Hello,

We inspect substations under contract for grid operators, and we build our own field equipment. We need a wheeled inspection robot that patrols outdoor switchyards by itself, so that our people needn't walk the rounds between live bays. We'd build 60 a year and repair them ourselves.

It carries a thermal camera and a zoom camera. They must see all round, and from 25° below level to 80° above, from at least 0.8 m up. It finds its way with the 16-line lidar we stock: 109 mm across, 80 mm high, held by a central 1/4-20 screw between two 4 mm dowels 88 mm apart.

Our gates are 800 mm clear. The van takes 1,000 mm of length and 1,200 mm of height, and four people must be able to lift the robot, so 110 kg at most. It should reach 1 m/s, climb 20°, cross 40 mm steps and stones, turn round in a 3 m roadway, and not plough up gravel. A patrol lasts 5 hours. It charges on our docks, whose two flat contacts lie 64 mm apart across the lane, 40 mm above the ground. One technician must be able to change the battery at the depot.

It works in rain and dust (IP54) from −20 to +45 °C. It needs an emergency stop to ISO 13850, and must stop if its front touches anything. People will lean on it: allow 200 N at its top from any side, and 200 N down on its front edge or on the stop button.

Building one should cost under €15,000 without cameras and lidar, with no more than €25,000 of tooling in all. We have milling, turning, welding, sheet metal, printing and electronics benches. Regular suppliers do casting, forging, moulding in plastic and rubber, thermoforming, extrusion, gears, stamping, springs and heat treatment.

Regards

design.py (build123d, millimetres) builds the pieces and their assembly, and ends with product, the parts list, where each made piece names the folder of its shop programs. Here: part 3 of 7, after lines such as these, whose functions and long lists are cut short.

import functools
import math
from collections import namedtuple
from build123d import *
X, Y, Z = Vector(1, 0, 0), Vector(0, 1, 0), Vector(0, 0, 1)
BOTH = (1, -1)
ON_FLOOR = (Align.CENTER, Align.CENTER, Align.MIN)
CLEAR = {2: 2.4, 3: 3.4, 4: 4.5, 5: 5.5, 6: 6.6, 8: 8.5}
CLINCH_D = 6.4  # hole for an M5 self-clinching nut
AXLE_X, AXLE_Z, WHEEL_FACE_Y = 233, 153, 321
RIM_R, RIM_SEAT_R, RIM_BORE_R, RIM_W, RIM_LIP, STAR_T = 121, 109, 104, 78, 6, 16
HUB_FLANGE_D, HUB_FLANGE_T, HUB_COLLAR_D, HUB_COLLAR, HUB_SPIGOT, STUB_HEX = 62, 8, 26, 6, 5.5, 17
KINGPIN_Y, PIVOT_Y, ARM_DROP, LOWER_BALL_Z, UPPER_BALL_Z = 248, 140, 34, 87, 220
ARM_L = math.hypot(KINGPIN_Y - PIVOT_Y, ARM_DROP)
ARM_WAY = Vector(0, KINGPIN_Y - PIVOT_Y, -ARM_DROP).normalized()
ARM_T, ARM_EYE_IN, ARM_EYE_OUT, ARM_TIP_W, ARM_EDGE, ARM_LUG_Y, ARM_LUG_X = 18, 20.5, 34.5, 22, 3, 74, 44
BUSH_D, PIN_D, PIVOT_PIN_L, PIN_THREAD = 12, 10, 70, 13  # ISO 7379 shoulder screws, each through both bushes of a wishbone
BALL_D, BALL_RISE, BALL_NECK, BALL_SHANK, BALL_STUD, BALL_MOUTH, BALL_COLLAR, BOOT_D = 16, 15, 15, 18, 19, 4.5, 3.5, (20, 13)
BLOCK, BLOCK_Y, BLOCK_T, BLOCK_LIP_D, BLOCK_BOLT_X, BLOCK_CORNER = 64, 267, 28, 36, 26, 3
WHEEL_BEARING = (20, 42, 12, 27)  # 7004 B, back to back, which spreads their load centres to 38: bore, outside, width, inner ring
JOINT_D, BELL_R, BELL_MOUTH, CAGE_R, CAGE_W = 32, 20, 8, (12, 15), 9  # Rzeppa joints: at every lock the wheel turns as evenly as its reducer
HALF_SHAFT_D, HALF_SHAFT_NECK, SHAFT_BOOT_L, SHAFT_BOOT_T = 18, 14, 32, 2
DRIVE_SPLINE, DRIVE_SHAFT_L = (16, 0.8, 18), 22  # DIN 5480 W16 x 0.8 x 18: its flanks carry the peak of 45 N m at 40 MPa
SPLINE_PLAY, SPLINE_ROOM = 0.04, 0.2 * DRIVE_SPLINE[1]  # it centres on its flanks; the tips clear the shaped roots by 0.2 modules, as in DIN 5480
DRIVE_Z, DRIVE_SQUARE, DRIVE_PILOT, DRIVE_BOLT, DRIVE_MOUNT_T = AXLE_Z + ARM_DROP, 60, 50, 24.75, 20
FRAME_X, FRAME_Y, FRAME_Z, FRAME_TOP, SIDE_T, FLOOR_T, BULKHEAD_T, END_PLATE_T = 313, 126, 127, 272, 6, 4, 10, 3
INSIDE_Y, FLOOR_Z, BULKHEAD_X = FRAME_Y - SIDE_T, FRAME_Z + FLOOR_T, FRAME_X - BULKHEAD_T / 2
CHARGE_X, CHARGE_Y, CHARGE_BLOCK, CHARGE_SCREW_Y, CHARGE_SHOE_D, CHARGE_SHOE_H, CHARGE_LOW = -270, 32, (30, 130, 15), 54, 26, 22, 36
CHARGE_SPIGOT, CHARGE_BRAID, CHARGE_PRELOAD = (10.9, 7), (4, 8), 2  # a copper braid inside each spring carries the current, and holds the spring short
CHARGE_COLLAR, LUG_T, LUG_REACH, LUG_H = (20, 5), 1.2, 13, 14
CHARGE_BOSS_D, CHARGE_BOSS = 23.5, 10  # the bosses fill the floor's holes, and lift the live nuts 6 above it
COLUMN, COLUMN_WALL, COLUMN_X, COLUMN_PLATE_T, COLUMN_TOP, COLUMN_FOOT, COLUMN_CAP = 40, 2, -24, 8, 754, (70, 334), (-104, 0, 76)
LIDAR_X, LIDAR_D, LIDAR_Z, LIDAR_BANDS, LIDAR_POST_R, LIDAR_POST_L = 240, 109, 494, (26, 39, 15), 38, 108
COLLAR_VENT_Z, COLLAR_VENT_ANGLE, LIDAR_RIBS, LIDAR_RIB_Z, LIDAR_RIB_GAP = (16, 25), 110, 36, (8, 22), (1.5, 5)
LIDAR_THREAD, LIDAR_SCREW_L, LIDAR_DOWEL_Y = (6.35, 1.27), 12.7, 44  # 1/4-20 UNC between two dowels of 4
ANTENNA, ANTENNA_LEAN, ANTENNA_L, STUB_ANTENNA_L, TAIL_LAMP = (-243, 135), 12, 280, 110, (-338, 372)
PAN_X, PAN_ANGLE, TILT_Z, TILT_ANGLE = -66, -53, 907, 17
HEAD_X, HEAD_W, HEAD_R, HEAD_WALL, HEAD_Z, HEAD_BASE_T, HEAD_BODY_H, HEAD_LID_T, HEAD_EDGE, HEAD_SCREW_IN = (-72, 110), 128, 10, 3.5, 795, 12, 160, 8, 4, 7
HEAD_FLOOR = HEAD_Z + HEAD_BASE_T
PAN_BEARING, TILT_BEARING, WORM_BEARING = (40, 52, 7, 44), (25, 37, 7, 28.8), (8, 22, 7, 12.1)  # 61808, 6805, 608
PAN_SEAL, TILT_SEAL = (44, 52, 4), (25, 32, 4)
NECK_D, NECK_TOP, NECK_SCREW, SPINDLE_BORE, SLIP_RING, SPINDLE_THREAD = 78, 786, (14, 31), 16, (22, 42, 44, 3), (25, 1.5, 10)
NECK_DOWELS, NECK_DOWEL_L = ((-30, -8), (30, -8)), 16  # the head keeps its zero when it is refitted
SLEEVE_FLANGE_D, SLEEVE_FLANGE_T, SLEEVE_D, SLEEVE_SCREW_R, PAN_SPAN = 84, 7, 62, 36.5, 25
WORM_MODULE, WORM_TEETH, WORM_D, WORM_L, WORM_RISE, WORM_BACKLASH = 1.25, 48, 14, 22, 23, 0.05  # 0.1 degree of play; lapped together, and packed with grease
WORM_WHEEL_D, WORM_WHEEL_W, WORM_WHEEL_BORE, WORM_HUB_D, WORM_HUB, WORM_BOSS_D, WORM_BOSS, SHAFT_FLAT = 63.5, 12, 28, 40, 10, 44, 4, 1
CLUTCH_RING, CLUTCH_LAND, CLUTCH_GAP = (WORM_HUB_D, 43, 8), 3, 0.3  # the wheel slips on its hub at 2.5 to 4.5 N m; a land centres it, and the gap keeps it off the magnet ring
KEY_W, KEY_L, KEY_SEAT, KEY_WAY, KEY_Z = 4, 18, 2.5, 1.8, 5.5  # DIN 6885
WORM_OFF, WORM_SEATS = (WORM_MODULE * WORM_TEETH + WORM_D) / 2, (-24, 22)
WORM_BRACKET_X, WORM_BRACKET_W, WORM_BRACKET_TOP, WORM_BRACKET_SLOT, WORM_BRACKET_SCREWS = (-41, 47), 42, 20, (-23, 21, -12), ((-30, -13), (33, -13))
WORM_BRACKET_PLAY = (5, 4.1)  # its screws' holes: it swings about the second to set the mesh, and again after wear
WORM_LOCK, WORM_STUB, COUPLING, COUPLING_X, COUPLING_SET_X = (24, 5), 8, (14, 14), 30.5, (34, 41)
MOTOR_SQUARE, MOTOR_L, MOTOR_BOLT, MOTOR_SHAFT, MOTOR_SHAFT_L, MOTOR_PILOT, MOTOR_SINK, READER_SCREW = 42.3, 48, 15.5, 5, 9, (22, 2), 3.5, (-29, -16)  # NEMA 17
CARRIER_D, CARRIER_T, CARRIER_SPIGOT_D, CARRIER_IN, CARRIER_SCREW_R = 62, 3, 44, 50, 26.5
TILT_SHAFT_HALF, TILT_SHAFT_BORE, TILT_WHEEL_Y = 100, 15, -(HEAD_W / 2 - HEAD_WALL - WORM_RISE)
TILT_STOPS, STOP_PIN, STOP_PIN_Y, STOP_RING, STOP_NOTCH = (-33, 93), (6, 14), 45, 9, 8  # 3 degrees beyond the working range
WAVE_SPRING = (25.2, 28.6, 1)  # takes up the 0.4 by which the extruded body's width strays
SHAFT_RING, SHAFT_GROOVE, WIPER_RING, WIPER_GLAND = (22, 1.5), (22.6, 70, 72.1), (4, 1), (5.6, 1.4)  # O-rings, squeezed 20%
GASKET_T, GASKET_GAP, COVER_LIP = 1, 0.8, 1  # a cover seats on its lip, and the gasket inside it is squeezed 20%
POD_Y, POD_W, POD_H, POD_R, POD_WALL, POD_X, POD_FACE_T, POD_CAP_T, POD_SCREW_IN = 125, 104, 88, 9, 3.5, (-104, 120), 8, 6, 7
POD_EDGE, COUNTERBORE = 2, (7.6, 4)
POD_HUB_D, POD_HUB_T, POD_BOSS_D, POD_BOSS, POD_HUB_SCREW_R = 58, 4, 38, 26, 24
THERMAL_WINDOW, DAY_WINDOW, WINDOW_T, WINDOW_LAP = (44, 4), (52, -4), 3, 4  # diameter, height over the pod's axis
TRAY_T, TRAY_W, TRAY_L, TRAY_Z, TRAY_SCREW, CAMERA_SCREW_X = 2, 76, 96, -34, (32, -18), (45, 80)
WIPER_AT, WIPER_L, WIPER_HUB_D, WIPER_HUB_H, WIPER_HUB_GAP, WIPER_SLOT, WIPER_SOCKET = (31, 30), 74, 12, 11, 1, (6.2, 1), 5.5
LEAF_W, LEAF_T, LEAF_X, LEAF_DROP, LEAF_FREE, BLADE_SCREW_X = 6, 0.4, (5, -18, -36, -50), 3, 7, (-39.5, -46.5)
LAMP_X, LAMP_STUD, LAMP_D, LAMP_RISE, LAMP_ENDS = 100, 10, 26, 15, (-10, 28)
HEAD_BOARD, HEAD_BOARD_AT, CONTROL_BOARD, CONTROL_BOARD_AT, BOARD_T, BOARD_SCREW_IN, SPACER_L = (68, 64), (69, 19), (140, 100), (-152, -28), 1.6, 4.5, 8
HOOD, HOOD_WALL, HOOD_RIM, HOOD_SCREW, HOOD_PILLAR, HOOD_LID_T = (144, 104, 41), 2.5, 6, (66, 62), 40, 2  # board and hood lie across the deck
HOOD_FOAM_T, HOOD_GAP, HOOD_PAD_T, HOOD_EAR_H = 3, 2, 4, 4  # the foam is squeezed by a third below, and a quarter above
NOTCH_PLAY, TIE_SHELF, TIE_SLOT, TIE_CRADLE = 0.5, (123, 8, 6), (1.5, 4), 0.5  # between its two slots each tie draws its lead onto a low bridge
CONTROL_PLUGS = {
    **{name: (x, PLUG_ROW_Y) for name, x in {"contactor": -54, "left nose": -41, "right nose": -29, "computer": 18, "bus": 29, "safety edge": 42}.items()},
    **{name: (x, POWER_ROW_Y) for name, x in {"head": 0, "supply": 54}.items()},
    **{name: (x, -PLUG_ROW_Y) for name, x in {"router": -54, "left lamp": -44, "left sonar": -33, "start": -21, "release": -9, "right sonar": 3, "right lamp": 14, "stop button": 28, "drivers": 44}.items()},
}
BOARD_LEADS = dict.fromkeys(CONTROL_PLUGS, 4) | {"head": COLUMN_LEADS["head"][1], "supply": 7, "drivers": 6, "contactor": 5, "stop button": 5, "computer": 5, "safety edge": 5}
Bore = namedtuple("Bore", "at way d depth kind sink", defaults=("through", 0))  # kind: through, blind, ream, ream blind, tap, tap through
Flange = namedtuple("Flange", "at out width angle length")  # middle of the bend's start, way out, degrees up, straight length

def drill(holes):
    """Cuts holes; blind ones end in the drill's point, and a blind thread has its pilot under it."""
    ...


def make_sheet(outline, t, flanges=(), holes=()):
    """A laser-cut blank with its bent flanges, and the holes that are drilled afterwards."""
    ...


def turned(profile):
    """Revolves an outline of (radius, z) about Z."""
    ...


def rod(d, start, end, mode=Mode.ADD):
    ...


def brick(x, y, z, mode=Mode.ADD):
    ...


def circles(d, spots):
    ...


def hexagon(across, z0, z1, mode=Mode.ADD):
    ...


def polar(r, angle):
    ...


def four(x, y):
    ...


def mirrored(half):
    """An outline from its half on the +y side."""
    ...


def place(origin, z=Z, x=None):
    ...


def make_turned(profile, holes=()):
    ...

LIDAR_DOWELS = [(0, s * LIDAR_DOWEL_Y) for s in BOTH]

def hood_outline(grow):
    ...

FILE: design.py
HOOD_LID_Z, NOTCHES = HOOD_EAR_H + HOOD_PILLAR, {name: d + NOTCH_PLAY for name, d in BOARD_LEADS.items()}


def make_board_hood():
    """A wall round the control board, whose ears stop on the deck. Each lead is bedded in silicone in a notch of its own size, and tied to the shelf outside."""
    with BuildPart() as hood:
        extrude(Pos(0, 0, HOOD_GAP) * hood_outline(HOOD_RIM), HOOD_EAR_H - HOOD_GAP, dir=Z)
        extrude(Pos(0, 0, HOOD_GAP) * hood_outline(HOOD_WALL), HOOD[2] - HOOD_GAP, dir=Z)
        for x, y in four(*HOOD_SCREW):
            brick((x - 4.5, x + 4.5), sorted((y, math.copysign(HOOD[1] / 2, y))), (HOOD_GAP, HOOD_EAR_H))
            rod(9, (x, y, 0), (x, y, HOOD_EAR_H))
            rod(CLEAR[4], (x, y, 0), (x, y, HOOD_EAR_H), Mode.SUBTRACT)
        extrude(hood_outline(0), HOOD[2], dir=Z, mode=Mode.SUBTRACT)
        wall, shelf = HOOD[1] / 2 + HOOD_WALL, HOOD[2] - min(NOTCHES.values()) + TIE_CRADLE
        for s in BOTH:
            brick((-TIE_SHELF[0] / 2, TIE_SHELF[0] / 2), sorted((s * wall, s * (wall + TIE_SHELF[1]))), (shelf - TIE_SHELF[2], shelf))
        for name, (x, y) in CONTROL_PLUGS.items():
            with BuildSketch(Plane((x, 0, HOOD[2]), x_dir=Z, z_dir=Y * math.copysign(1, y))):
                SlotOverall(2 * NOTCHES[name], NOTCHES[name])
            extrude(amount=HOOD[1], mode=Mode.SUBTRACT)
            tie_y = math.copysign(wall + TIE_SHELF[1] / 2, y)
            with Locations(*[(x + s * (NOTCHES[name] + TIE_SLOT[0]) / 2, tie_y, shelf) for s in BOTH]):
                Box(*TIE_SLOT, 2 * TIE_SHELF[2], mode=Mode.SUBTRACT)
            with Locations((x, tie_y, HOOD[2] - NOTCHES[name] + TIE_CRADLE)):
                Box(NOTCHES[name] + TIE_SLOT[0], TIE_SLOT[1], NOTCHES[name], align=ON_FLOOR, mode=Mode.SUBTRACT)
    return hood.part


def make_hood_lid():
    with BuildPart() as lid:
        with BuildSketch():
            add(hood_outline(HOOD_WALL + 0.5))
            with Locations(*[(s * HOOD_SCREW[0], 0) for s in BOTH]):
                SlotCenterToCenter(2 * HOOD_SCREW[1], 11, rotation=90)
            circles(CLEAR[4], four(*HOOD_SCREW))
        extrude(amount=HOOD_LID_T)
    return lid.part


def make_hood_gasket():
    with BuildPart() as gasket:
        extrude(hood_outline(HOOD_RIM - 0.5), HOOD_FOAM_T, dir=Z)
        extrude(hood_outline(0.5), HOOD_FOAM_T, dir=Z, mode=Mode.SUBTRACT)
    return gasket.part


def make_cable_pad():
    """Closed-cell foam under the lid, which seals on the hood's rim and on the leads."""
    with BuildPart() as pad:
        extrude(hood_outline(HOOD_WALL + 0.5), HOOD_PAD_T, dir=Z)
        extrude(hood_outline(-2), HOOD_PAD_T, dir=Z, mode=Mode.SUBTRACT)
    return pad.part


CHARGE_BOSS_TOP = CHARGE_BLOCK[2] + CHARGE_BOSS
CHARGE_BLOCK_HOLES = [Bore((0, s * y, top), -Z, d, top, kind) for s in BOTH for y, top, d, kind in ((CHARGE_Y, CHARGE_BOSS_TOP, CLEAR[8], "through"), (CHARGE_SCREW_Y, CHARGE_BLOCK[2], 5, "tap through"))]
CHARGE_SHOULDER = FRAME_Z - CHARGE_BLOCK[2] - CHARGE_LOW
CHARGE_THREAD = (CHARGE_SHOULDER + 14, CHARGE_SHOULDER + CHARGE_BOSS_TOP + 14)
CHARGE_SEAT, SPIGOT_R = CHARGE_SHOULDER - CHARGE_COLLAR[1], CHARGE_SPIGOT[0] / 2
CHARGE_SPRING_L, CHARGE_ENDS = CHARGE_SEAT - CHARGE_SHOE_H, (CHARGE_SHOE_H + CHARGE_SPIGOT[1], CHARGE_SEAT - CHARGE_SPIGOT[1])
CHARGE_PIN_PROFILE = [
    (0, 0), (CHARGE_SHOE_D / 2 - 5, 0), (CHARGE_SHOE_D / 2, 5), (CHARGE_SHOE_D / 2, CHARGE_SHOE_H - 3), (CHARGE_SHOE_D / 2 - 3, CHARGE_SHOE_H),
    (SPIGOT_R, CHARGE_SHOE_H), (SPIGOT_R, CHARGE_ENDS[0] - 1), (SPIGOT_R - 1, CHARGE_ENDS[0]), (0, CHARGE_ENDS[0]),
]
CHARGE_STUD_PROFILE = [
    (0, CHARGE_ENDS[1]), (SPIGOT_R - 1, CHARGE_ENDS[1]), (SPIGOT_R, CHARGE_ENDS[1] + 1), (SPIGOT_R, CHARGE_SEAT), (CHARGE_COLLAR[0] / 2, CHARGE_SEAT),
    (CHARGE_COLLAR[0] / 2, CHARGE_SHOULDER), (4, CHARGE_SHOULDER), (4, CHARGE_THREAD[1] - 1), (3, CHARGE_THREAD[1]), (0, CHARGE_THREAD[1]),
]
CHARGE_PIN_HOLES, CHARGE_STUD_HOLES = ([Bore((0, 0, z), way, *CHARGE_BRAID, "blind")] for z, way in zip(CHARGE_ENDS, (-Z, Z)))


def make_charging_block():
    with BuildPart() as block:
        with BuildSketch():
            RectangleRounded(*CHARGE_BLOCK[:2], 6)
        extrude(amount=CHARGE_BLOCK[2])
        for s in BOTH:
            rod(CHARGE_BOSS_D, (0, s * CHARGE_Y, 0), (0, s * CHARGE_Y, CHARGE_BOSS_TOP))
        drill(CHARGE_BLOCK_HOLES)
    return block.part


# ---------------------------------------------------------------- head

HEAD_MID_X, HEAD_L = sum(HEAD_X) / 2, HEAD_X[1] - HEAD_X[0]
HEAD_SCREWS = [(HEAD_MID_X + x, y) for x, y in four(HEAD_L / 2 - HEAD_SCREW_IN, HEAD_W / 2 - HEAD_SCREW_IN)]
POD_SCREWS = four(POD_W / 2 - POD_SCREW_IN, POD_H / 2 - POD_SCREW_IN)
TILT_RISE, HEAD_ENDS, POD_ENDS = TILT_Z - HEAD_FLOOR, (GASKET_GAP, HEAD_BODY_H - GASKET_GAP), (POD_X[0] + GASKET_GAP, POD_X[1] - GASKET_GAP)


def board_screws(size, at=(0, 0)):
    return [(at[0] + x, at[1] + y) for x, y in four(size[0] / 2 - BOARD_SCREW_IN, size[1] / 2 - BOARD_SCREW_IN)]


def case_section(length, width, corner, wall, screws, middle=0):
    """An extruded case with a solid port in each corner."""
    with BuildSketch() as room:
        with Locations((middle, 0)):
            Rectangle(length - 2 * wall, width - 2 * wall)
        for x, y in screws:
            with Locations((x + math.copysign(5, x - middle), y + math.copysign(5, y))):
                RectangleRounded(19, 19, 4.5, mode=Mode.SUBTRACT)
        fillet([v for v in room.vertices() if abs(v.X - middle) > length / 2 - wall - 0.01 or abs(v.Y) > width / 2 - wall - 0.01], 1.5)
    with BuildSketch() as section:
        with Locations((middle, 0)):
            RectangleRounded(length, width, corner)
        add(room.sketch, mode=Mode.SUBTRACT)
    return section.sketch


def head_section():
    return case_section(HEAD_L, HEAD_W, HEAD_R, HEAD_WALL, HEAD_SCREWS, HEAD_MID_X)


def pod_section():
    return case_section(POD_W, POD_H, POD_R, POD_WALL, POD_SCREWS)


def head_outline(inset=0):
    with BuildSketch() as outline:
        with Locations((HEAD_MID_X, 0)):
            RectangleRounded(HEAD_L - 2 * inset, HEAD_W - 2 * inset, HEAD_R - inset)
    return outline.sketch


def pod_outline(inset=0):
    with BuildSketch() as outline:
        RectangleRounded(POD_W - 2 * inset, POD_H - 2 * inset, POD_R - inset)
    return outline.sketch


def cover_lip(outline, z):
    """The rim on which a cover seats, rising from the level z."""
    extrude(Pos(0, 0, z) * outline(), GASKET_GAP, dir=Z)
    extrude(Pos(0, 0, z) * outline(COVER_LIP), GASKET_GAP, dir=Z, mode=Mode.SUBTRACT)


def case_gasket(section, outline, screws):
    with BuildPart() as gasket:
        with BuildSketch():
            add(section)
            add(outline(COVER_LIP + 0.3), mode=Mode.INTERSECT)
            circles(4.2, screws)
        extrude(amount=GASKET_T)
    return gasket.part


def make_head_gasket():
    return case_gasket(head_section(), head_outline, HEAD_SCREWS)


def make_pod_gasket():
    return case_gasket(pod_section(), pod_outline, POD_SCREWS)


CARRIER_SCREWS = [polar(CARRIER_SCREW_R, 45 + 90 * k) for k in range(4)]
POD_HUB_SCREWS = [polar(POD_HUB_SCREW_R, 45 + 90 * k) for k in range(4)]
SLEEVE_SCREWS = [polar(SLEEVE_SCREW_R, 45 + 90 * k) for k in range(4)]

HEAD_BODY_HOLES = [
    *[Bore((x, y, z), way, 4, 12, "tap") for x, y in HEAD_SCREWS for z, way in zip(HEAD_ENDS, (Z, -Z))],
    *[Bore((x, s * HEAD_W / 2, TILT_RISE + z), Y * -s, 3, HEAD_WALL, "tap through") for s in BOTH for x, z in CARRIER_SCREWS],
    *[Bore((x, -HEAD_W / 2, TILT_RISE + WORM_OFF - y), Y, d, HEAD_WALL) for (x, y), d in zip(WORM_BRACKET_SCREWS, WORM_BRACKET_PLAY)],
]


def make_head_body():
    with BuildPart() as body:
        extrude(Pos(0, 0, HEAD_ENDS[0]) * head_section(), HEAD_ENDS[1] - HEAD_ENDS[0], dir=Z)
        rod(CARRIER_SPIGOT_D, (0, -HEAD_W, TILT_RISE), (0, HEAD_W, TILT_RISE), Mode.SUBTRACT)
        drill(HEAD_BODY_HOLES)
    return body.part


def cover_holes(screws, t):
    """Corner holes, from the floor of their counterbores, 4 below the face at z = t."""
    return [Bore((x, y, t - 4), -Z, CLEAR[4], t - 4) for x, y in screws]


def counterbore(screws, t):
    for x, y in screws:
        rod(COUNTERBORE[0], (x, y, t - COUNTERBORE[1]), (x, y, t), Mode.SUBTRACT)


PAN_BRACKET_SCREWS, PAN_BRACKET_SINK = [(x, y - WORM_OFF) for x, y in WORM_BRACKET_SCREWS], (9, 2.5)
HEAD_BASE_HOLES = [
    *[Bore((x, y, 4), Z, CLEAR[4], HEAD_BASE_T - 4) for x, y in HEAD_SCREWS],
    *[Bore((x, y, HEAD_BASE_T), -Z, CLEAR[4], HEAD_BASE_T, sink=9) for x, y in SLEEVE_SCREWS],
    *[Bore((x, y, PAN_BRACKET_SINK[1]), Z, d, HEAD_BASE_T - PAN_BRACKET_SINK[1]) for (x, y), d in zip(PAN_BRACKET_SCREWS, WORM_BRACKET_PLAY)],
    *[Bore((x, y, HEAD_BASE_T), -Z, 3, 7, "tap") for x, y in board_screws(HEAD_BOARD, HEAD_BOARD_AT)],
]


def make_head_base():
    with BuildPart() as base:
        extrude(head_outline(), HEAD_BASE_T, dir=Z)
        fillet(base.edges().group_by(Axis.Z)[0], HEAD_EDGE)
        cover_lip(head_outline, HEAD_BASE_T)
        rod(SLEEVE_D, (0, 0, 0), (0, 0, HEAD_BASE_T), Mode.SUBTRACT)
        counterbore(HEAD_SCREWS, 4)
        drill([*[Bore((x, y, 0), Z, *PAN_BRACKET_SINK) for x, y in PAN_BRACKET_SCREWS], *HEAD_BASE_HOLES])
    return base.part


HEAD_LID_HOLES = cover_holes(HEAD_SCREWS, HEAD_LID_T)


def make_head_lid():
    with BuildPart() as lid:
        extrude(head_outline(), HEAD_LID_T, dir=Z)
        fillet(lid.edges().group_by(Axis.Z)[-1], HEAD_EDGE)
        cover_lip(head_outline, -GASKET_GAP)
        with BuildSketch():  # lightening
            with Locations((HEAD_MID_X, 0)):
                RectangleRounded(HEAD_L - 30, HEAD_W - 30, 10)
        extrude(amount=HEAD_LID_T - 4, mode=Mode.SUBTRACT)
        counterbore(HEAD_SCREWS, HEAD_LID_T)
        drill(HEAD_LID_HOLES)
    return lid.part


POD_TUBE_HOLES = [
    *[Bore((x, y, z), way, 4, 12, "tap") for x, y in POD_SCREWS for z, way in zip(POD_ENDS, (Z, -Z))],
    *[Bore((-POD_W / 2, y, z), X, 3, POD_WALL, "tap through") for y, z in POD_HUB_SCREWS],
]
LAMP_HOLE = Bore((0, POD_H / 2, LAMP_X), -Y, CLEAR[8], POD_WALL)


def make_thermal_pod(holes=POD_TUBE_HOLES):
    """A pod's tube: z along the line of sight, the hub on the -x side."""
    with BuildPart() as tube:
        extrude(Pos(0, 0, POD_ENDS[0]) * pod_section(), POD_ENDS[1] - POD_ENDS[0], dir=Z)
        rod(POD_BOSS_D, (-POD_W, 0, 0), (0, 0, 0), Mode.SUBTRACT)
        drill(holes)
    return tube.part


def make_daylight_pod():
    return make_thermal_pod([*POD_TUBE_HOLES, LAMP_HOLE])


POD_CAP_HOLES = cover_holes(POD_SCREWS, POD_CAP_T)
FACE_HOLES = [*cover_holes(POD_SCREWS, POD_FACE_T), *[Bore((s * TRAY_SCREW[0], TRAY_SCREW[1], 0), Z, 3, 4.5, "tap") for s in BOTH]]
WIPER_SCREWS = [(WIPER_AT[0] - u, WIPER_AT[1]) for u in (15, 27)]
DAYLIGHT_FACE_HOLES = [*FACE_HOLES, Bore((*WIPER_AT, 0), Z, 4.1, POD_FACE_T), *[Bore((x, y, 0), Z, 3, 4.5, "tap") for x, y in WIPER_SCREWS]]


def pod_plate(t):
    with BuildPart() as plate:
        extrude(pod_outline(), t, dir=Z)
        fillet(plate.edges().group_by(Axis.Z)[-1], POD_EDGE)
        cover_lip(pod_outline, -GASKET_GAP)
        counterbore(POD_SCREWS, t)
    return plate.part


def make_pod_cap():
    with BuildPart() as cap:
        add(pod_plate(POD_CAP_T))
        drill(POD_CAP_HOLES)
    return cap.part


def make_thermal_face():
    d, y = THERMAL_WINDOW
    with BuildPart() as face:
        add(pod_plate(POD_FACE_T))
        drill([*FACE_HOLES, Bore((0, y, POD_FACE_T), -Z, d, POD_FACE_T, sink=d + 4)])
        rod(d + 2 * WINDOW_LAP, (0, y, 0), (0, y, WINDOW_T + 1), Mode.SUBTRACT)
    return face.part


def make_daylight_face():
    d, y = DAY_WINDOW
    with BuildPart() as face:
        add(pod_plate(POD_FACE_T))
        rod(d, (0, y, POD_FACE_T - WINDOW_T), (0, y, POD_FACE_T), Mode.SUBTRACT)  # the glass lies flush, for the wiper
        rod(d - 2 * WINDOW_LAP, (0, y, 0), (0, y, POD_FACE_T), Mode.SUBTRACT)
        rod(WIPER_GLAND[0], (*WIPER_AT, 0), (*WIPER_AT, WIPER_GLAND[1]), Mode.SUBTRACT)
        drill(DAYLIGHT_FACE_HOLES)
    return face.part


def make_disc(d, t):
    with BuildPart() as disc:
        Cylinder(d / 2, t, align=ON_FLOOR)
    return disc.part


def make_lidar(band):
    """Base, window or cap of the lidar."""
    z, r = sum(LIDAR_BANDS[:band]), LIDAR_D / 2
    with BuildPart() as lidar:
        rod(LIDAR_D - (band == 1), (0, 0, z), (0, 0, z + LIDAR_BANDS[band]))
        if band == 2:
            fillet(lidar.edges().sort_by(Axis.Z)[-1], 3)
        if band == 0:
            with Locations((0, 0, LIDAR_RIB_Z[0])):
                with PolarLocations(r, LIDAR_RIBS):
                    Box(2 * LIDAR_RIB_GAP[0], LIDAR_RIB_GAP[1], LIDAR_RIB_Z[1] - LIDAR_RIB_Z[0], align=ON_FLOOR, mode=Mode.SUBTRACT)
            rod(LIDAR_THREAD[0], (0, 0, 0), (0, 0, 9), Mode.SUBTRACT)
            for x, y in LIDAR_DOWELS:
                rod(4.1, (x, y, 0), (x, y, 5), Mode.SUBTRACT)
    return lidar.part


def make_antenna(length):
    """A loaded whip on a sprung foot, raked to the rear."""
    way = Vector(-math.sin(math.radians(ANTENNA_LEAN)), 0, math.cos(math.radians(ANTENNA_LEAN)))
    with BuildPart() as antenna:
        turned([(0, -14), (6, -14), (6, 0), (12, 0), (11, 26), (8, 29), (0, 29)])
        for d, start, end in ((9, 0, 22), (6.5, 22, 36), (2.5, 36, length), (4.5, length - 16, length + 1)):
            rod(d, Z * 26 + way * start, Z * 26 + way * end)
        for along in [a for a in (62, 68, 74, 186, 192, 198) if a < length]:  # turns of the two loading coils
            with Locations(place(Z * 26 + way * along + X * 2.5, way + Y * 0.3)):
                Torus(3.2, 1.2)
    return antenna.part


# ---------------------------------------------------------------- pan and tilt drives

WHEEL_Z = HEAD_FLOOR + WORM_RISE
SET_Z = WORM_WHEEL_W / 2 + WORM_HUB - 3.5  # the worm wheel's set screw, from the teeth's middle
SPINDLE_STEPS = [z - COLUMN_TOP for z in (NECK_TOP, HEAD_Z, HEAD_Z + PAN_SPAN - 0.3, WHEEL_Z + WORM_WHEEL_W / 2 + WORM_HUB - 0.5)]
SPINDLE_TOP = SPINDLE_STEPS[3] + SPINDLE_THREAD[2]
SPINDLE_PROFILE = [
    (SLIP_RING[2] / 2 + 0.5, 0), (NECK_D / 2, 0), (NECK_D / 2, SPINDLE_STEPS[0] - 1), (NECK_D / 2 - 1, SPINDLE_STEPS[0]), (PAN_SEAL[0] / 2, SPINDLE_STEPS[0]), (PAN_SEAL[0] / 2, SPINDLE_STEPS[1] - 0.5), (PAN_SEAL[0] / 2 - 0.5, SPINDLE_STEPS[1]),
    (PAN_BEARING[0] / 2, SPINDLE_STEPS[1]), (PAN_BEARING[0] / 2, SPINDLE_STEPS[2] - 0.5), (PAN_BEARING[0] / 2 - 0.5, SPINDLE_STEPS[2]), (WORM_WHEEL_BORE / 2 - 0.01, SPINDLE_STEPS[2]), (WORM_WHEEL_BORE / 2 - 0.01, SPINDLE_STEPS[3]),
    (SPINDLE_THREAD[0] / 2 - 1.1, SPINDLE_STEPS[3]), (SPINDLE_THREAD[0] / 2 - 1.1, SPINDLE_STEPS[3] + 2.5), (SPINDLE_THREAD[0] / 2, SPINDLE_STEPS[3] + 2.5), (SPINDLE_THREAD[0] / 2, SPINDLE_TOP - 1), (SPINDLE_THREAD[0] / 2 - 1, SPINDLE_TOP),
    (SPINDLE_BORE / 2, SPINDLE_TOP), (SPINDLE_BORE / 2, SLIP_RING[1] + 10), (SLIP_RING[0] / 2 + 0.25, SLIP_RING[1] + 10), (SLIP_RING[0] / 2 + 0.25, 7), (SLIP_RING[2] / 2 + 0.5, 7),
]
SLIP_SCREWS = [polar(17.5, 120 * k) for k in range(3)]
SPINDLE_HOLES = [
    *[Bore((x, y, 0), Z, 5, 14, "tap") for x, y in four(*NECK_SCREW)], *[Bore((x, y, 7), Z, 3, 8, "tap") for x, y in SLIP_SCREWS],
    *[Bore((x, y, 0), Z, 3.98, NECK_DOWEL_L / 2 + 1, "ream blind") for x, y in NECK_DOWELS],
]
KEY_FLOOR, PAN_KEY_Z, TILT_KEY_Z = WORM_WHEEL_BORE / 2 - KEY_SEAT, WHEEL_Z + KEY_Z - COLUMN_TOP, TILT_WHEEL_Y + KEY_Z
PAN_SPACER_PROFILE = [(r, z) for r, zs in ((PAN_BEARING[0] / 2 + 0.05, (PAN_SPAN - 2 * PAN_BEARING[2], 0)), (PAN_BEARING[3] / 2 - 0.1, (0, PAN_SPAN - 2 * PAN_BEARING[2]))) for z in zs]


def key_seat(way, z, length=KEY_L, width=KEY_W):
    """The floor of the seat for a worm wheel's key, in a shaft along z."""
    with BuildSketch() as seat:
        SlotOverall(length, width)
    return Plane(way * KEY_FLOOR + Z * z, x_dir=Z, z_dir=way) * seat.sketch


def make_pan_spacer():
    """Stands between the inner rings, so that the nut's force passes by the balls."""
    with BuildPart() as spacer:
        turned(PAN_SPACER_PROFILE)
    return spacer.part


def make_pan_spindle():
    with BuildPart() as spindle:
        turned(SPINDLE_PROFILE)
        extrude(key_seat(X, PAN_KEY_Z), KEY_W, dir=X, mode=Mode.SUBTRACT)
        drill(SPINDLE_HOLES)
    return spindle.part


SLEEVE_SEAT_R = PAN_BEARING[1] / 2 - 0.01  # N7: the outer rings turn
SLEEVE_PROFILE = [
    (SLEEVE_SEAT_R + 0.5, -SLEEVE_FLANGE_T), (SLEEVE_FLANGE_D / 2 - 1, -SLEEVE_FLANGE_T), (SLEEVE_FLANGE_D / 2, 1 - SLEEVE_FLANGE_T), (SLEEVE_FLANGE_D / 2, 0), (SLEEVE_D / 2 - 0.02, 0), (SLEEVE_D / 2 - 0.02, PAN_SPAN - 0.5), (SLEEVE_D / 2 - 0.52, PAN_SPAN),
    (SLEEVE_SEAT_R + 0.5, PAN_SPAN), (SLEEVE_SEAT_R, PAN_SPAN - 0.5), (SLEEVE_SEAT_R, PAN_SPAN - PAN_BEARING[2]), (SLEEVE_SEAT_R - 2, PAN_SPAN - PAN_BEARING[2]), (SLEEVE_SEAT_R - 2, PAN_BEARING[2]), (SLEEVE_SEAT_R, PAN_BEARING[2]), (SLEEVE_SEAT_R, 0.5 - SLEEVE_FLANGE_T),
]
SLEEVE_HOLES = [Bore((x, y, 0), -Z, 4, SLEEVE_FLANGE_T, "tap through") for x, y in SLEEVE_SCREWS]
CARRIER_END = CARRIER_IN - HEAD_W / 2


def carrier_profile(end):
    return [
        (TILT_BEARING[0] / 2 + 1, CARRIER_T), (CARRIER_D / 2 - 0.5, CARRIER_T), (CARRIER_D / 2, CARRIER_T - 0.5), (CARRIER_D / 2, 0), (CARRIER_SPIGOT_D / 2 - 0.02, 0), (CARRIER_SPIGOT_D / 2 - 0.02, end + 0.5), (CARRIER_SPIGOT_D / 2 - 0.52, end),
        (TILT_BEARING[1] / 2 + 0.5, end), (TILT_BEARING[1] / 2, end + 0.5), (TILT_BEARING[1] / 2, CARRIER_END + TILT_BEARING[2]), (TILT_SEAL[1] / 2, CARRIER_END + TILT_BEARING[2]), (TILT_SEAL[1] / 2, CARRIER_T - 2), (TILT_BEARING[0] / 2 + 1, CARRIER_T - 2),
    ]


def stop_notch():
    """What the stop pin sweeps between the ends of the tilt."""
    first, last = (-90 - angle for angle in TILT_STOPS)
    with BuildSketch() as notch:
        Polygon((0, 0), *[polar(CARRIER_D / 2, last + (first - last) * k / 6) for k in range(7)], align=None)
        for angle in (first, last):
            Rectangle(CARRIER_D / 2, STOP_PIN[0], rotation=angle, align=(Align.MIN, Align.CENTER))
    return notch.sketch


def make_stop_carrier():
    """The left carrier: its spigot reaches past the bearing, and the ends of a notch in it stop the shaft's pin."""
    with BuildPart() as carrier:
        turned(STOP_CARRIER_PROFILE)
        extrude(Pos(0, 0, CARRIER_END - STOP_RING) * stop_notch(), STOP_NOTCH, dir=Z, mode=Mode.SUBTRACT)
        drill(CARRIER_HOLES)
    return carrier.part


CARRIER_PROFILE, STOP_CARRIER_PROFILE = carrier_profile(CARRIER_END), carrier_profile(CARRIER_END - STOP_RING)
CARRIER_HOLES = [Bore((x, y, CARRIER_T), -Z, CLEAR[3], CARRIER_T, sink=6.8) for x, y in CARRIER_SCREWS]
POD_HUB_PROFILE = [
    (TILT_BEARING[0] / 2 + 0.52, -POD_HUB_T), (POD_HUB_D / 2 - 0.5, -POD_HUB_T), (POD_HUB_D / 2, 0.5 - POD_HUB_T), (POD_HUB_D / 2, 0), (POD_BOSS_D / 2 - 0.02, 0), (POD_BOSS_D / 2 - 0.02, POD_BOSS - 0.5), (POD_BOSS_D / 2 - 0.52, POD_BOSS),
    (TILT_BEARING[0] / 2 + 0.02, POD_BOSS), (TILT_BEARING[0] / 2 + 0.02, 0.5 - POD_HUB_T),
]
POD_SET_Z, FLAT_L = (9, 19), 18
POD_HUB_HOLES = [*[Bore((x, y, -POD_HUB_T), Z, CLEAR[3], POD_HUB_T, sink=6.8) for x, y in POD_HUB_SCREWS], *[Bore((POD_BOSS_D / 2, 0, z), -X, 6, 8, "tap through") for z in POD_SET_Z]]
TILT_SHOULDERS = (CARRIER_IN - WAVE_SPRING[2], -CARRIER_IN)


def tilt_journal(shoulder):
    r, s = TILT_BEARING[0] / 2, math.copysign(1, shoulder)
    groove_d, near, far = SHAFT_GROOVE
    beyond = [(r, near), (groove_d / 2, near), (groove_d / 2, far), (r, far), (r, TILT_SHAFT_HALF - 1), (r - 0.6, TILT_SHAFT_HALF), (TILT_SHAFT_BORE / 2, TILT_SHAFT_HALF)]
    return [(WORM_WHEEL_BORE / 2 - 0.01, shoulder), (r, shoulder), *[(radius, s * z) for radius, z in beyond]]


TILT_SHAFT_PROFILE = tilt_journal(TILT_SHOULDERS[0]) + tilt_journal(TILT_SHOULDERS[1])[::-1]
POD_SET_Y, TILT_PORT = POD_Y - POD_W / 2 + sum(POD_SET_Z) / 2, Bore((0, WORM_WHEEL_BORE / 2, 18), -Y, 14, WORM_WHEEL_BORE / 2)
STOP_PIN_HOLE = Bore((0, -WORM_WHEEL_BORE / 2, STOP_PIN_Y), Y, STOP_PIN[0] - 0.02, WORM_WHEEL_BORE / 2 - 5, "ream")


def make_tilt_shaft():
    """Hollow, with a port for the cables; flats toward +x for the pods, and toward -y a key seat for the worm wheel and a hole for the stop pin."""
    with BuildPart() as shaft:
        turned(TILT_SHAFT_PROFILE)
        for s in BOTH:
            brick((TILT_BEARING[0] / 2 - SHAFT_FLAT, 20), (-20, 20), (s * POD_SET_Y - FLAT_L / 2, s * POD_SET_Y + FLAT_L / 2), Mode.SUBTRACT)
        extrude(key_seat(-Y, TILT_KEY_Z), KEY_W, dir=-Y, mode=Mode.SUBTRACT)
        drill([TILT_PORT, STOP_PIN_HOLE])
    return shaft.part


WORM_LEAD = math.pi * WORM_MODULE  # a lead angle of 5 degrees: at rest it locks itself
CLUTCH_HUB_HOLES = [Bore((WORM_HUB_D / 2, 0, SET_Z), -X, 4, 5, "tap through")]


def tooth_space(z):
    """What the worm, with its tip clearance, sweeps out of the wheel at a height above the middle plane."""
    pitch_r, reach = WORM_MODULE * WORM_TEETH / 2, WORM_D / 2 + 1.25 * WORM_MODULE
    root = WORM_OFF - math.sqrt(reach**2 - z**2)

    def flank(r, side):
        """The furthest point at a radius of the wheel that the worm's flank meets as they roll."""
        angles = []
        for roll in range(-25, 26):
            x, y = polar(r, roll)
            if (worm_r := math.hypot(WORM_OFF - x, z)) < reach + 0.001:
                along = WORM_LEAD * math.atan2(z, WORM_OFF - x) / math.tau + side * (WORM_LEAD + WORM_BACKLASH - worm_gap(worm_r)) / 2
                angles.append(roll + math.degrees((along - y) / pitch_r))
        return Vector(*polar(r, side * max(side * angle for angle in angles)), z)

    left, right = ([flank(root + (WORM_WHEEL_D / 2 + 0.2 - root) * share, side) for share in (0, 0.15, 0.4, 0.7, 1)] for side in BOTH)
    return Wire([Edge.make_spline(left), Edge.make_line(left[-1], right[-1]), Edge.make_spline(right[::-1]), Edge.make_line(right[0], left[0])])


def make_worm_wheel():
    """Its throat wraps the worm, which bears along a line across each tooth: 300 MPa at the rated 5 N m."""
    space = Solid.make_loft([tooth_space((WORM_WHEEL_W / 2 + 0.2) * k / 4) for k in range(-4, 5)])
    with BuildPart() as wheel:
        Cylinder(WORM_WHEEL_D / 2, WORM_WHEEL_W)
        Torus(WORM_OFF, WORM_D / 2 - WORM_MODULE, mode=Mode.SUBTRACT)
        add([space.rotate(Axis.Z, 360 * (k + 0.5) / WORM_TEETH) for k in range(WORM_TEETH)], mode=Mode.SUBTRACT)
        rod(WORM_HUB_D + 0.04, (0, 0, -20), (0, 0, 20), Mode.SUBTRACT)
        rod(CLUTCH_RING[1], (0, 0, CLUTCH_LAND - WORM_WHEEL_W / 2), (0, 0, 20), Mode.SUBTRACT)
    return wheel.part


def make_clutch_hub():
    """Keyed to the shaft, it carries the magnet ring; the wheel slips on it before a push overloads the worm."""
    with BuildPart() as hub:
        rod(WORM_HUB_D, (0, 0, -WORM_WHEEL_W / 2 - WORM_BOSS), (0, 0, WORM_WHEEL_W / 2 + WORM_HUB))
        rod(WORM_BOSS_D, (0, 0, -WORM_WHEEL_W / 2 - WORM_BOSS), (0, 0, -WORM_WHEEL_W / 2))
        rod(WORM_WHEEL_BORE, (0, 0, -20), (0, 0, 20), Mode.SUBTRACT)
        brick((0, WORM_WHEEL_BORE / 2 + KEY_WAY), (-KEY_W / 2, KEY_W / 2), (-20, 20), Mode.SUBTRACT)
        drill(CLUTCH_HUB_HOLES)
    return hub.part


WORM_ENDS = (WORM_SEATS[0] - WORM_BEARING[2], WORM_SEATS[1] + WORM_BEARING[2])
WORM_TIP_R, WORM_ROOT_R, WORM_NECK_R, WORM_TIP = WORM_D / 2 + WORM_MODULE, WORM_D / 2 - 1.25 * WORM_MODULE, 5.4, WORM_ENDS[1] + WORM_STUB
WORM_START = -120  # where the groove crosses z = 0
WORM_PROFILE = [
    (0, WORM_ENDS[0]), (3.5, WORM_ENDS[0]), (4, WORM_ENDS[0] + 0.5), (4, WORM_SEATS[0]), (WORM_NECK_R, WORM_SEATS[0]), (WORM_NECK_R, -WORM_L / 2), (WORM_TIP_R, -WORM_L / 2), (WORM_TIP_R, WORM_L / 2),
    (WORM_NECK_R, WORM_L / 2), (WORM_NECK_R, WORM_SEATS[1]), (4, WORM_SEATS[1]), (4, WORM_ENDS[1] - 0.5), (3.5, WORM_ENDS[1]),
    (MOTOR_SHAFT / 2 - 0.01, WORM_ENDS[1]), (MOTOR_SHAFT / 2 - 0.01, WORM_TIP - 0.5), (MOTOR_SHAFT / 2 - 0.5, WORM_TIP), (0, WORM_TIP),
]


def worm_gap(r):
    return WORM_LEAD / 2 + WORM_BACKLASH + 2 * (r - WORM_D / 2) * math.tan(math.radians(20))


def make_worm():
    groove = Face(Wire.make_polygon([(r, 0, s * worm_gap(r) / 2) for r, s in ((WORM_ROOT_R, -1), (WORM_TIP_R + 0.2, -1), (WORM_TIP_R + 0.2, 1), (WORM_ROOT_R, 1))]))
    turn = Solid.sweep(groove, Wire([Edge.make_helix(WORM_LEAD, WORM_LEAD, WORM_D / 2)]), is_frenet=True).rotate(Axis.Z, WORM_START)
    with BuildPart() as worm:
        turned(WORM_PROFILE)
        for k in range(-4, 4):
            add(Pos(0, 0, k * WORM_LEAD) * turn, mode=Mode.SUBTRACT)
    return worm.part


MOTOR_SCREWS = [(s * MOTOR_BOLT, s * MOTOR_BOLT) for s in BOTH]
WORM_BRACKET_HOLES = [
    *[Bore((x, y, -WORM_RISE), Z, 4, 10, "tap") for x, y in WORM_BRACKET_SCREWS], *[Bore((x, 0, WORM_BRACKET_TOP), -Z, 4, WORM_BRACKET_TOP - 7) for x in COUPLING_SET_X],
    *[Bore((WORM_BRACKET_X[1], y, z), -X, 3, 7.5, "tap") for y, z in MOTOR_SCREWS], Bore((*READER_SCREW, WORM_BRACKET_TOP), -Z, 3, 7, "tap"),
]
WORM_BRACKET_BORES = [  # both bearing seats, the lock screw's thread, the coupling's room and the motor's register
    Bore((WORM_BRACKET_X[0], 0, 0), X, WORM_BEARING[1], WORM_ENDS[1] - WORM_BRACKET_X[0]), Bore((WORM_BRACKET_X[0], 0, 0), X, WORM_LOCK[0], WORM_LOCK[1] + 1.5),
    Bore((WORM_BRACKET_X[1], 0, 0), -X, COUPLING[0] + 3, WORM_BRACKET_X[1] - WORM_ENDS[1]), Bore((WORM_BRACKET_X[1], 0, 0), -X, MOTOR_PILOT[0], MOTOR_PILOT[1] + 0.5),
]


def make_worm_bracket():
    """The worm lies along x; the wheel stands toward +y."""
    with BuildPart() as bracket:
        brick(WORM_BRACKET_X, (-WORM_BRACKET_W / 2, WORM_BRACKET_W / 2), (-WORM_RISE, WORM_BRACKET_TOP))
        rod(WORM_MODULE * WORM_TEETH + 5, (0, WORM_OFF, -30), (0, WORM_OFF, 30), Mode.SUBTRACT)
        brick(WORM_BRACKET_SLOT[:2], (-30, 30), (WORM_BRACKET_SLOT[2], 30), Mode.SUBTRACT)
        drill(WORM_BRACKET_BORES + WORM_BRACKET_HOLES)
    return bracket.part


TRAY_FLANGES = [Flange((s * TRAY_SCREW[0], 2 * TRAY_T), (0, -1), TRAY_W - 2 * TRAY_SCREW[0], 90, 18) for s in BOTH]
TRAY_HOLES = [Bore((s * TRAY_SCREW[0], 0, TRAY_SCREW[1] - TRAY_Z), Y, CLEAR[3], TRAY_T) for s in BOTH]


def tray_outline():
    with BuildSketch() as outline:
        Polygon(*[(s * x, y) for s in BOTH for x, y in ((TRAY_SCREW[0] * 2 - TRAY_W / 2, 8), (TRAY_SCREW[0] * 2 - TRAY_W / 2, 2 * TRAY_T), (TRAY_W / 2, 2 * TRAY_T), (TRAY_W / 2, 30), (24, TRAY_L))[::s]], align=None)
        circles(CLEAR[3], [(0, y) for y in CAMERA_SCREW_X])
    return outline.sketch


def make_camera_tray():
    return make_sheet(tray_outline(), TRAY_T, TRAY_FLANGES, TRAY_HOLES)


WIPER_HUB_Z, LEAF_SEAT = POD_FACE_T + WIPER_HUB_GAP, WIPER_HUB_H - WIPER_SLOT[1]
WIPER_HUB_PROFILE = [(0, 0), (WIPER_HUB_D / 2, 0), (WIPER_HUB_D / 2, WIPER_HUB_H - 0.5), (WIPER_HUB_D / 2 - 0.5, WIPER_HUB_H), (0, WIPER_HUB_H)]
WIPER_HUB_HOLES = [
    Bore((0, 0, 0), Z, 4.05, WIPER_SOCKET, "blind"), Bore((0, 0, LEAF_SEAT), -Z, 3, LEAF_SEAT - WIPER_SOCKET, "tap through"),
    Bore((WIPER_HUB_D / 2, 0, WIPER_SOCKET / 2), -X, 3, WIPER_HUB_D / 2 - 1, "tap through"),
]
LEAF_PATH, LEAF_R = [(x, -LEAF_DROP * (k > 1)) for k, x in enumerate(LEAF_X)], 4 * LEAF_T
LEAF_HOLES = [(0, 3.2), *[(x, 2.2) for x in BLADE_SCREW_X]]


def make_wiper_hub():
    """A slot in its top keeps the arm from turning."""
    with BuildPart() as hub:
        turned(WIPER_HUB_PROFILE)
        brick((-WIPER_HUB_D, WIPER_HUB_D), (-WIPER_SLOT[0] / 2, WIPER_SLOT[0] / 2), (LEAF_SEAT, WIPER_HUB_H), Mode.SUBTRACT)
        drill(WIPER_HUB_HOLES)
    return hub.part


def make_wiper_arm():
    """A leaf spring: its first bend is made LEAF_FREE further than it sits, and presses the blade on with 1.1 N."""
    with BuildPart() as arm:
        with BuildLine():
            FilletPolyline(*[(x, 0, z + LEAF_T / 2) for x, z in LEAF_PATH], radius=LEAF_R + LEAF_T / 2)
        with BuildSketch(Plane((LEAF_X[0], 0, LEAF_T / 2), x_dir=Y, z_dir=X)):
            Rectangle(LEAF_W, LEAF_T)
        sweep()
        drill([Bore((x, 0, 1), -Z, d, LEAF_DROP + 2) for x, d in LEAF_HOLES])
    return arm.part


def make_board(size):
    with BuildPart() as board:
        with BuildSketch():
            Rectangle(*size)
            circles(3.2, board_screws(size))
        extrude(amount=BOARD_T)
    return board.part


# ---------------------------------------------------------------- bought parts

SCREW_HEADS = {  # diameter and height
    "ISO4762": {2: (3.8, 2), 3: (5.5, 3), 4: (7, 4), 5: (8.5, 5), 6: (10, 6), 8: (13, 8)},
    "ISO7380": {3: (5.7, 1.65), 4: (7.6, 2.2), 5: (9.5, 2.75), 6: (10.5, 3.3)},
    "ISO10642": {3: (6.72, 1.86), 4: (8.96, 2.48), 5: (11.2, 3.1), 6: (13.44, 3.72)},
    "ISO4017": {6: (10, 4), 8: (13, 5.3)},
}
KEYS = {2: 1.5, 3: 2, 4: 2.5, 5: 3, 6: 4, 8: 6}


@functools.cache
def make_screw(name):
    standard, size = name.split(" M")
    d, length = map(int, size.split("x"))
    head, high = SCREW_HEADS.get(standard, {}).get(d, (d, 0))
    top = 0 if standard == "ISO10642" else high
    shank = [(0, -length), (0.39 * d, -length), (d / 2, 0.11 * d - length)]
    crown = {
        "ISO4762": [(d / 2, 0), (head / 2, 0), (head / 2, 0.9 * high), (0.45 * head, high)],
        "ISO7380": [(d / 2, 0), (head / 2, 0), (head / 2, 0.15 * high), (0.42 * head, 0.55 * high), (0.24 * head, high)],
        "ISO10642": [(d / 2, -high), (head / 2, 0)],
    }.get(standard, [(d / 2, 0)])
    with BuildPart() as screw:
        turned([*shank, *crown, (0, 0 if standard == "ISO4017" else top)])
        if standard == "ISO4017":
            hexagon(head, 0, high)
        else:
            hexagon(d / 2 if standard == "ISO4026" else KEYS[d], top - 0.4 * d, top, Mode.SUBTRACT)
    return screw.part


@functools.cache
def make_ring(bore, outside, high, low=0):
    with BuildPart() as ring:
        turned([(bore / 2, low), (outside / 2, low), (outside / 2, high), (bore / 2, high)])
    return ring.part


def make_bearing(size, outer):
    return make_ring(size[3] + 0.1, size[1], size[2]) if outer else make_ring(size[0], size[3], size[2])


def make_nut(d, across, high, collar=0):
    with BuildPart() as nut:
        hexagon(across, 0, high)
        if collar:
            rod(0.9 * across, (0, 0, high), (0, 0, high + collar))
        rod(d, (0, 0, 0), (0, 0, high + collar), Mode.SUBTRACT)
    return nut.part


def make_clinch_nut():
    return make_turned([(2.5, -0.9), (CLINCH_D / 2, -0.9), (CLINCH_D / 2, 0), (4.35, 0), (4.35, 2), (2.5, 2)])


def make_o_ring(bore, cord):
    with BuildPart() as ring:
        Torus((bore + cord) / 2, cord / 2)
    return ring.part


def make_lip_seal(size):
    """Its rubber case is 0.3 over the bore, and its lip 0.6 under the shaft."""
    bore, outside, high = size
    return make_turned([(bore / 2 + 0.5, 0), (outside / 2 + 0.15, 0), (outside / 2 + 0.15, high), (bore / 2 + 0.5, high), (bore / 2 - 0.3, high / 2)])


def make_key():
    with BuildPart() as key:
        extrude(key_seat(X, KEY_Z, KEY_L - 0.2, KEY_W - 0.02), KEY_W, dir=X)
    return key.part


def make_cable_lug():
    """A ring terminal with an upright barrel toward +x."""
    with BuildPart() as lug:
        with BuildSketch():
            Circle(7.5)
            Rectangle(LUG_REACH, 6, align=(Align.MIN, Align.CENTER))
            circles(8.4, [(0, 0)])
        extrude(amount=LUG_T)
        rod(6.5, (LUG_REACH, 0, 0), (LUG_REACH, 0, LUG_H))
    return lug.part


def make_lidar_screw():
    r = LIDAR_THREAD[0] / 2
    with BuildPart() as screw:
        turned([(0, -LIDAR_SCREW_L), (r - 0.7, -LIDAR_SCREW_L), (r, 0.7 - LIDAR_SCREW_L), (r, 0), (5.5, 0), (5.5, 0.6), (4.6, 1.9), (2.7, 3.4), (0, 3.4)])
        hexagon(4, 1, 3.4, Mode.SUBTRACT)
    return screw.part


def make_shoulder_screw(length):
    """From the end of its shoulder, the head toward +z."""
    with BuildPart() as screw:
        turned([(0, -PIN_THREAD), (3.2, -PIN_THREAD), (4, 0.8 - PIN_THREAD), (4, 0), (PIN_D / 2 - 0.02, 0), (PIN_D / 2 - 0.02, length), (8, length), (8, length + 7), (0, length + 7)])
        hexagon(5, length + 3, length + 7, Mode.SUBTRACT)
    return screw.part


def make_bush():
    return make_turned([(PIN_D / 2 + 0.02, -0.9), (7.9, -0.9), (8.5, -0.3), (8.5, 0), (BUSH_D / 2 + 0.03, 0), (BUSH_D / 2 + 0.03, ARM_EYE_OUT - ARM_EYE_IN), (PIN_D / 2 + 0.02, ARM_EYE_OUT - ARM_EYE_IN)])


def make_ball_housing():
    """Shank toward -y, mouth toward -z."""
    with BuildPart() as housing:
        turned([(0, -BALL_MOUTH), (11, -BALL_MOUTH), (12, -2), (12, 5), (9, 10), (0, 11)])
        rod(15, (0, 0, 0), (0, -BALL_NECK, 0))
        split(bisect_by=Plane.XY.offset(-BALL_MOUTH))
        rod(10, (0, -BALL_NECK, 0), (0, -BALL_NECK - BALL_SHANK, 0))
        Sphere(BALL_D / 2 + 0.05, mode=Mode.SUBTRACT)
    return housing.part


def make_ball_stud():
    with BuildPart() as stud:
        turned([(0, 0), (3.25, 0), (3.25, 4 - BALL_RISE), (4, 4 - BALL_RISE), (4, -BALL_RISE - BALL_STUD), (0, -BALL_RISE - BALL_STUD)])
        hexagon(14, -BALL_RISE, BALL_COLLAR - BALL_RISE)
        Sphere(BALL_D / 2)
    return stud.part


def make_ball_boot():
    """From the housing's mouth to the stud's collar, bent as the joint stands at ride height."""
    lean, low = ARM_WAY.get_angle(Y), BALL_RISE - BALL_COLLAR
    levels = [Plane.XY.rotated((lean * share, 0, 0)).offset(-BALL_MOUTH - (low - BALL_MOUTH) * share) for share in (0, 0.5, 1)]
    with BuildPart() as boot:
        for sizes, mode in (((BOOT_D[0], BOOT_D[0], BOOT_D[1]), Mode.ADD), ((BOOT_D[0] - 3, BOOT_D[0] - 3, 8), Mode.SUBTRACT)):
            loft([Face(Wire.make_circle(d / 2, level)) for d, level in zip(sizes, levels)], ruled=True, mode=mode)
    return boot.part


def bell(length):
    """The outer race of a constant-velocity joint about the origin, its stem toward +z; balls and tracks are left off."""
    with BuildPart() as race:
        Sphere(BELL_R)
        rod(JOINT_D, (0, 0, 0), (0, 0, length))
        Sphere(CAGE_R[1], mode=Mode.SUBTRACT)
        split(bisect_by=Plane.XY.offset(-BELL_MOUTH))
    return race.part

STUB_SHOULDER = BLOCK_Y - KINGPIN_Y
STUB_END = WHEEL_FACE_Y - STAR_T + HUB_SPIGOT - 0.5 - KINGPIN_Y
STUB_HOLES = [Bore((0, 0, STUB_END), -Z, 6, 14, "tap")]
DRIVE_FACE = PIVOT_Y - INSIDE_Y + DRIVE_MOUNT_T  # from the inner joint to the reducer


def make_stub_axle():
    with BuildPart() as stub:
        add(bell(STUB_SHOULDER - 0.7))
        rod(HUB_COLLAR_D, (0, 0, STUB_SHOULDER - 1), (0, 0, STUB_SHOULDER))
        rod(WHEEL_BEARING[0], (0, 0, STUB_SHOULDER), (0, 0, STUB_SHOULDER + 2 * WHEEL_BEARING[2] - 0.3))
        hexagon(STUB_HEX, STUB_SHOULDER, STUB_END)
        drill(STUB_HOLES)
    return stub.part


def make_half_shaft():
    """With the inner race of a joint at each end."""
    with BuildPart() as shaft:
        with Locations((0, 0, 0), (0, 0, ARM_L)):
            Sphere(CAGE_R[0])
        rod(HALF_SHAFT_NECK, (0, 0, 0), (0, 0, ARM_L))
        rod(HALF_SHAFT_D, (0, 0, SHAFT_BOOT_L), (0, 0, ARM_L - SHAFT_BOOT_L))
    return shaft.part


def make_ball_cage():
    with BuildPart() as cage:
        Sphere(CAGE_R[1] - 0.05)
        Sphere(CAGE_R[0] + 0.05, mode=Mode.SUBTRACT)
        Cylinder(CAGE_R[1], CAGE_W, mode=Mode.INTERSECT)
    return cage.part


def make_shaft_boot():
    """Holds a joint's grease: its cup closes on the bell, and its neck on the shaft."""
    neck = HALF_SHAFT_D / 2 + 0.5
    with BuildPart() as boot:
        Sphere(BELL_R + SHAFT_BOOT_T)
        turned([(0, 0), (17, 0), (17, 18), (13, 20), (14.5, 23), (neck, 26), (neck, SHAFT_BOOT_L), (0, SHAFT_BOOT_L)])
        Sphere(BELL_R, mode=Mode.SUBTRACT)
        rod(HALF_SHAFT_NECK, (0, 0, 0), (0, 0, SHAFT_BOOT_L), Mode.SUBTRACT)
        split(bisect_by=Plane.XY.offset(-SHAFT_BOOT_T))
    return boot.part


def spline_face(socket=False):
    """Its flanks of 30 degrees are drawn straight."""
    d, module, teeth = DRIVE_SPLINE
    inner, outer = d / 2 - module, d / 2 - 0.1 * module
    middle = (inner + outer) / 2
    root, tip, play = (inner, outer + SPLINE_ROOM, SPLINE_PLAY) if socket else (inner - SPLINE_ROOM, outer, 0)
    tooth = mirrored([(r, (r - middle) * math.tan(math.radians(30)) - (math.pi * middle / teeth + play) / 2) for r in (root, tip)])
    return Face(Wire.make_polygon([Vector(corner).rotate(Axis.Z, 360 * k / teeth) for k in range(teeth) for corner in tooth]))


def make_drive_bell():
    """Slides on the reducer's greased spline; its rim is tapered for the seal's lip."""
    end = DRIVE_FACE - 4
    with BuildPart() as hub:
        add(bell(end))
        chamfer(hub.edges().sort_by(Axis.Z)[-1], 1.5)
        extrude(Pos(0, 0, DRIVE_FACE) * spline_face(socket=True), DRIVE_SHAFT_L + 1, dir=-Z, mode=Mode.SUBTRACT)
        drill([Bore((0, 0, end), -Z, DRIVE_SPLINE[0] - 2, 1.5, sink=DRIVE_SPLINE[0] + 0.5)])
    return hub.part


def make_splined_shaft():
    """The wheel reducer's output: z = 0 at the flange."""
    r = DRIVE_SPLINE[0] / 2
    with BuildPart() as shaft:
        extrude(spline_face(), DRIVE_SHAFT_L, dir=Z)
        add(make_turned([(0, 0), (r, 0), (r, DRIVE_SHAFT_L - 1), (r - 1, DRIVE_SHAFT_L), (0, DRIVE_SHAFT_L)]), mode=Mode.INTERSECT)
        rod(17, (0, 0, -30), (0, 0, 3))
    return shaft.part


REDUCER_HOLES = [Bore((x, y, 0), -Z, 5, 12, "tap") for x, y in four(DRIVE_BOLT, DRIVE_BOLT)]
DRIVE_BACK, DRIVE_NECK, WHEEL_MOTOR_L = 66, 63, 103
POWER_SOCKET_Z, BRAKE_LEVER_Z, ENCODER_SOCKET_Z, SOCKET_H = 45, 70, 94, 8
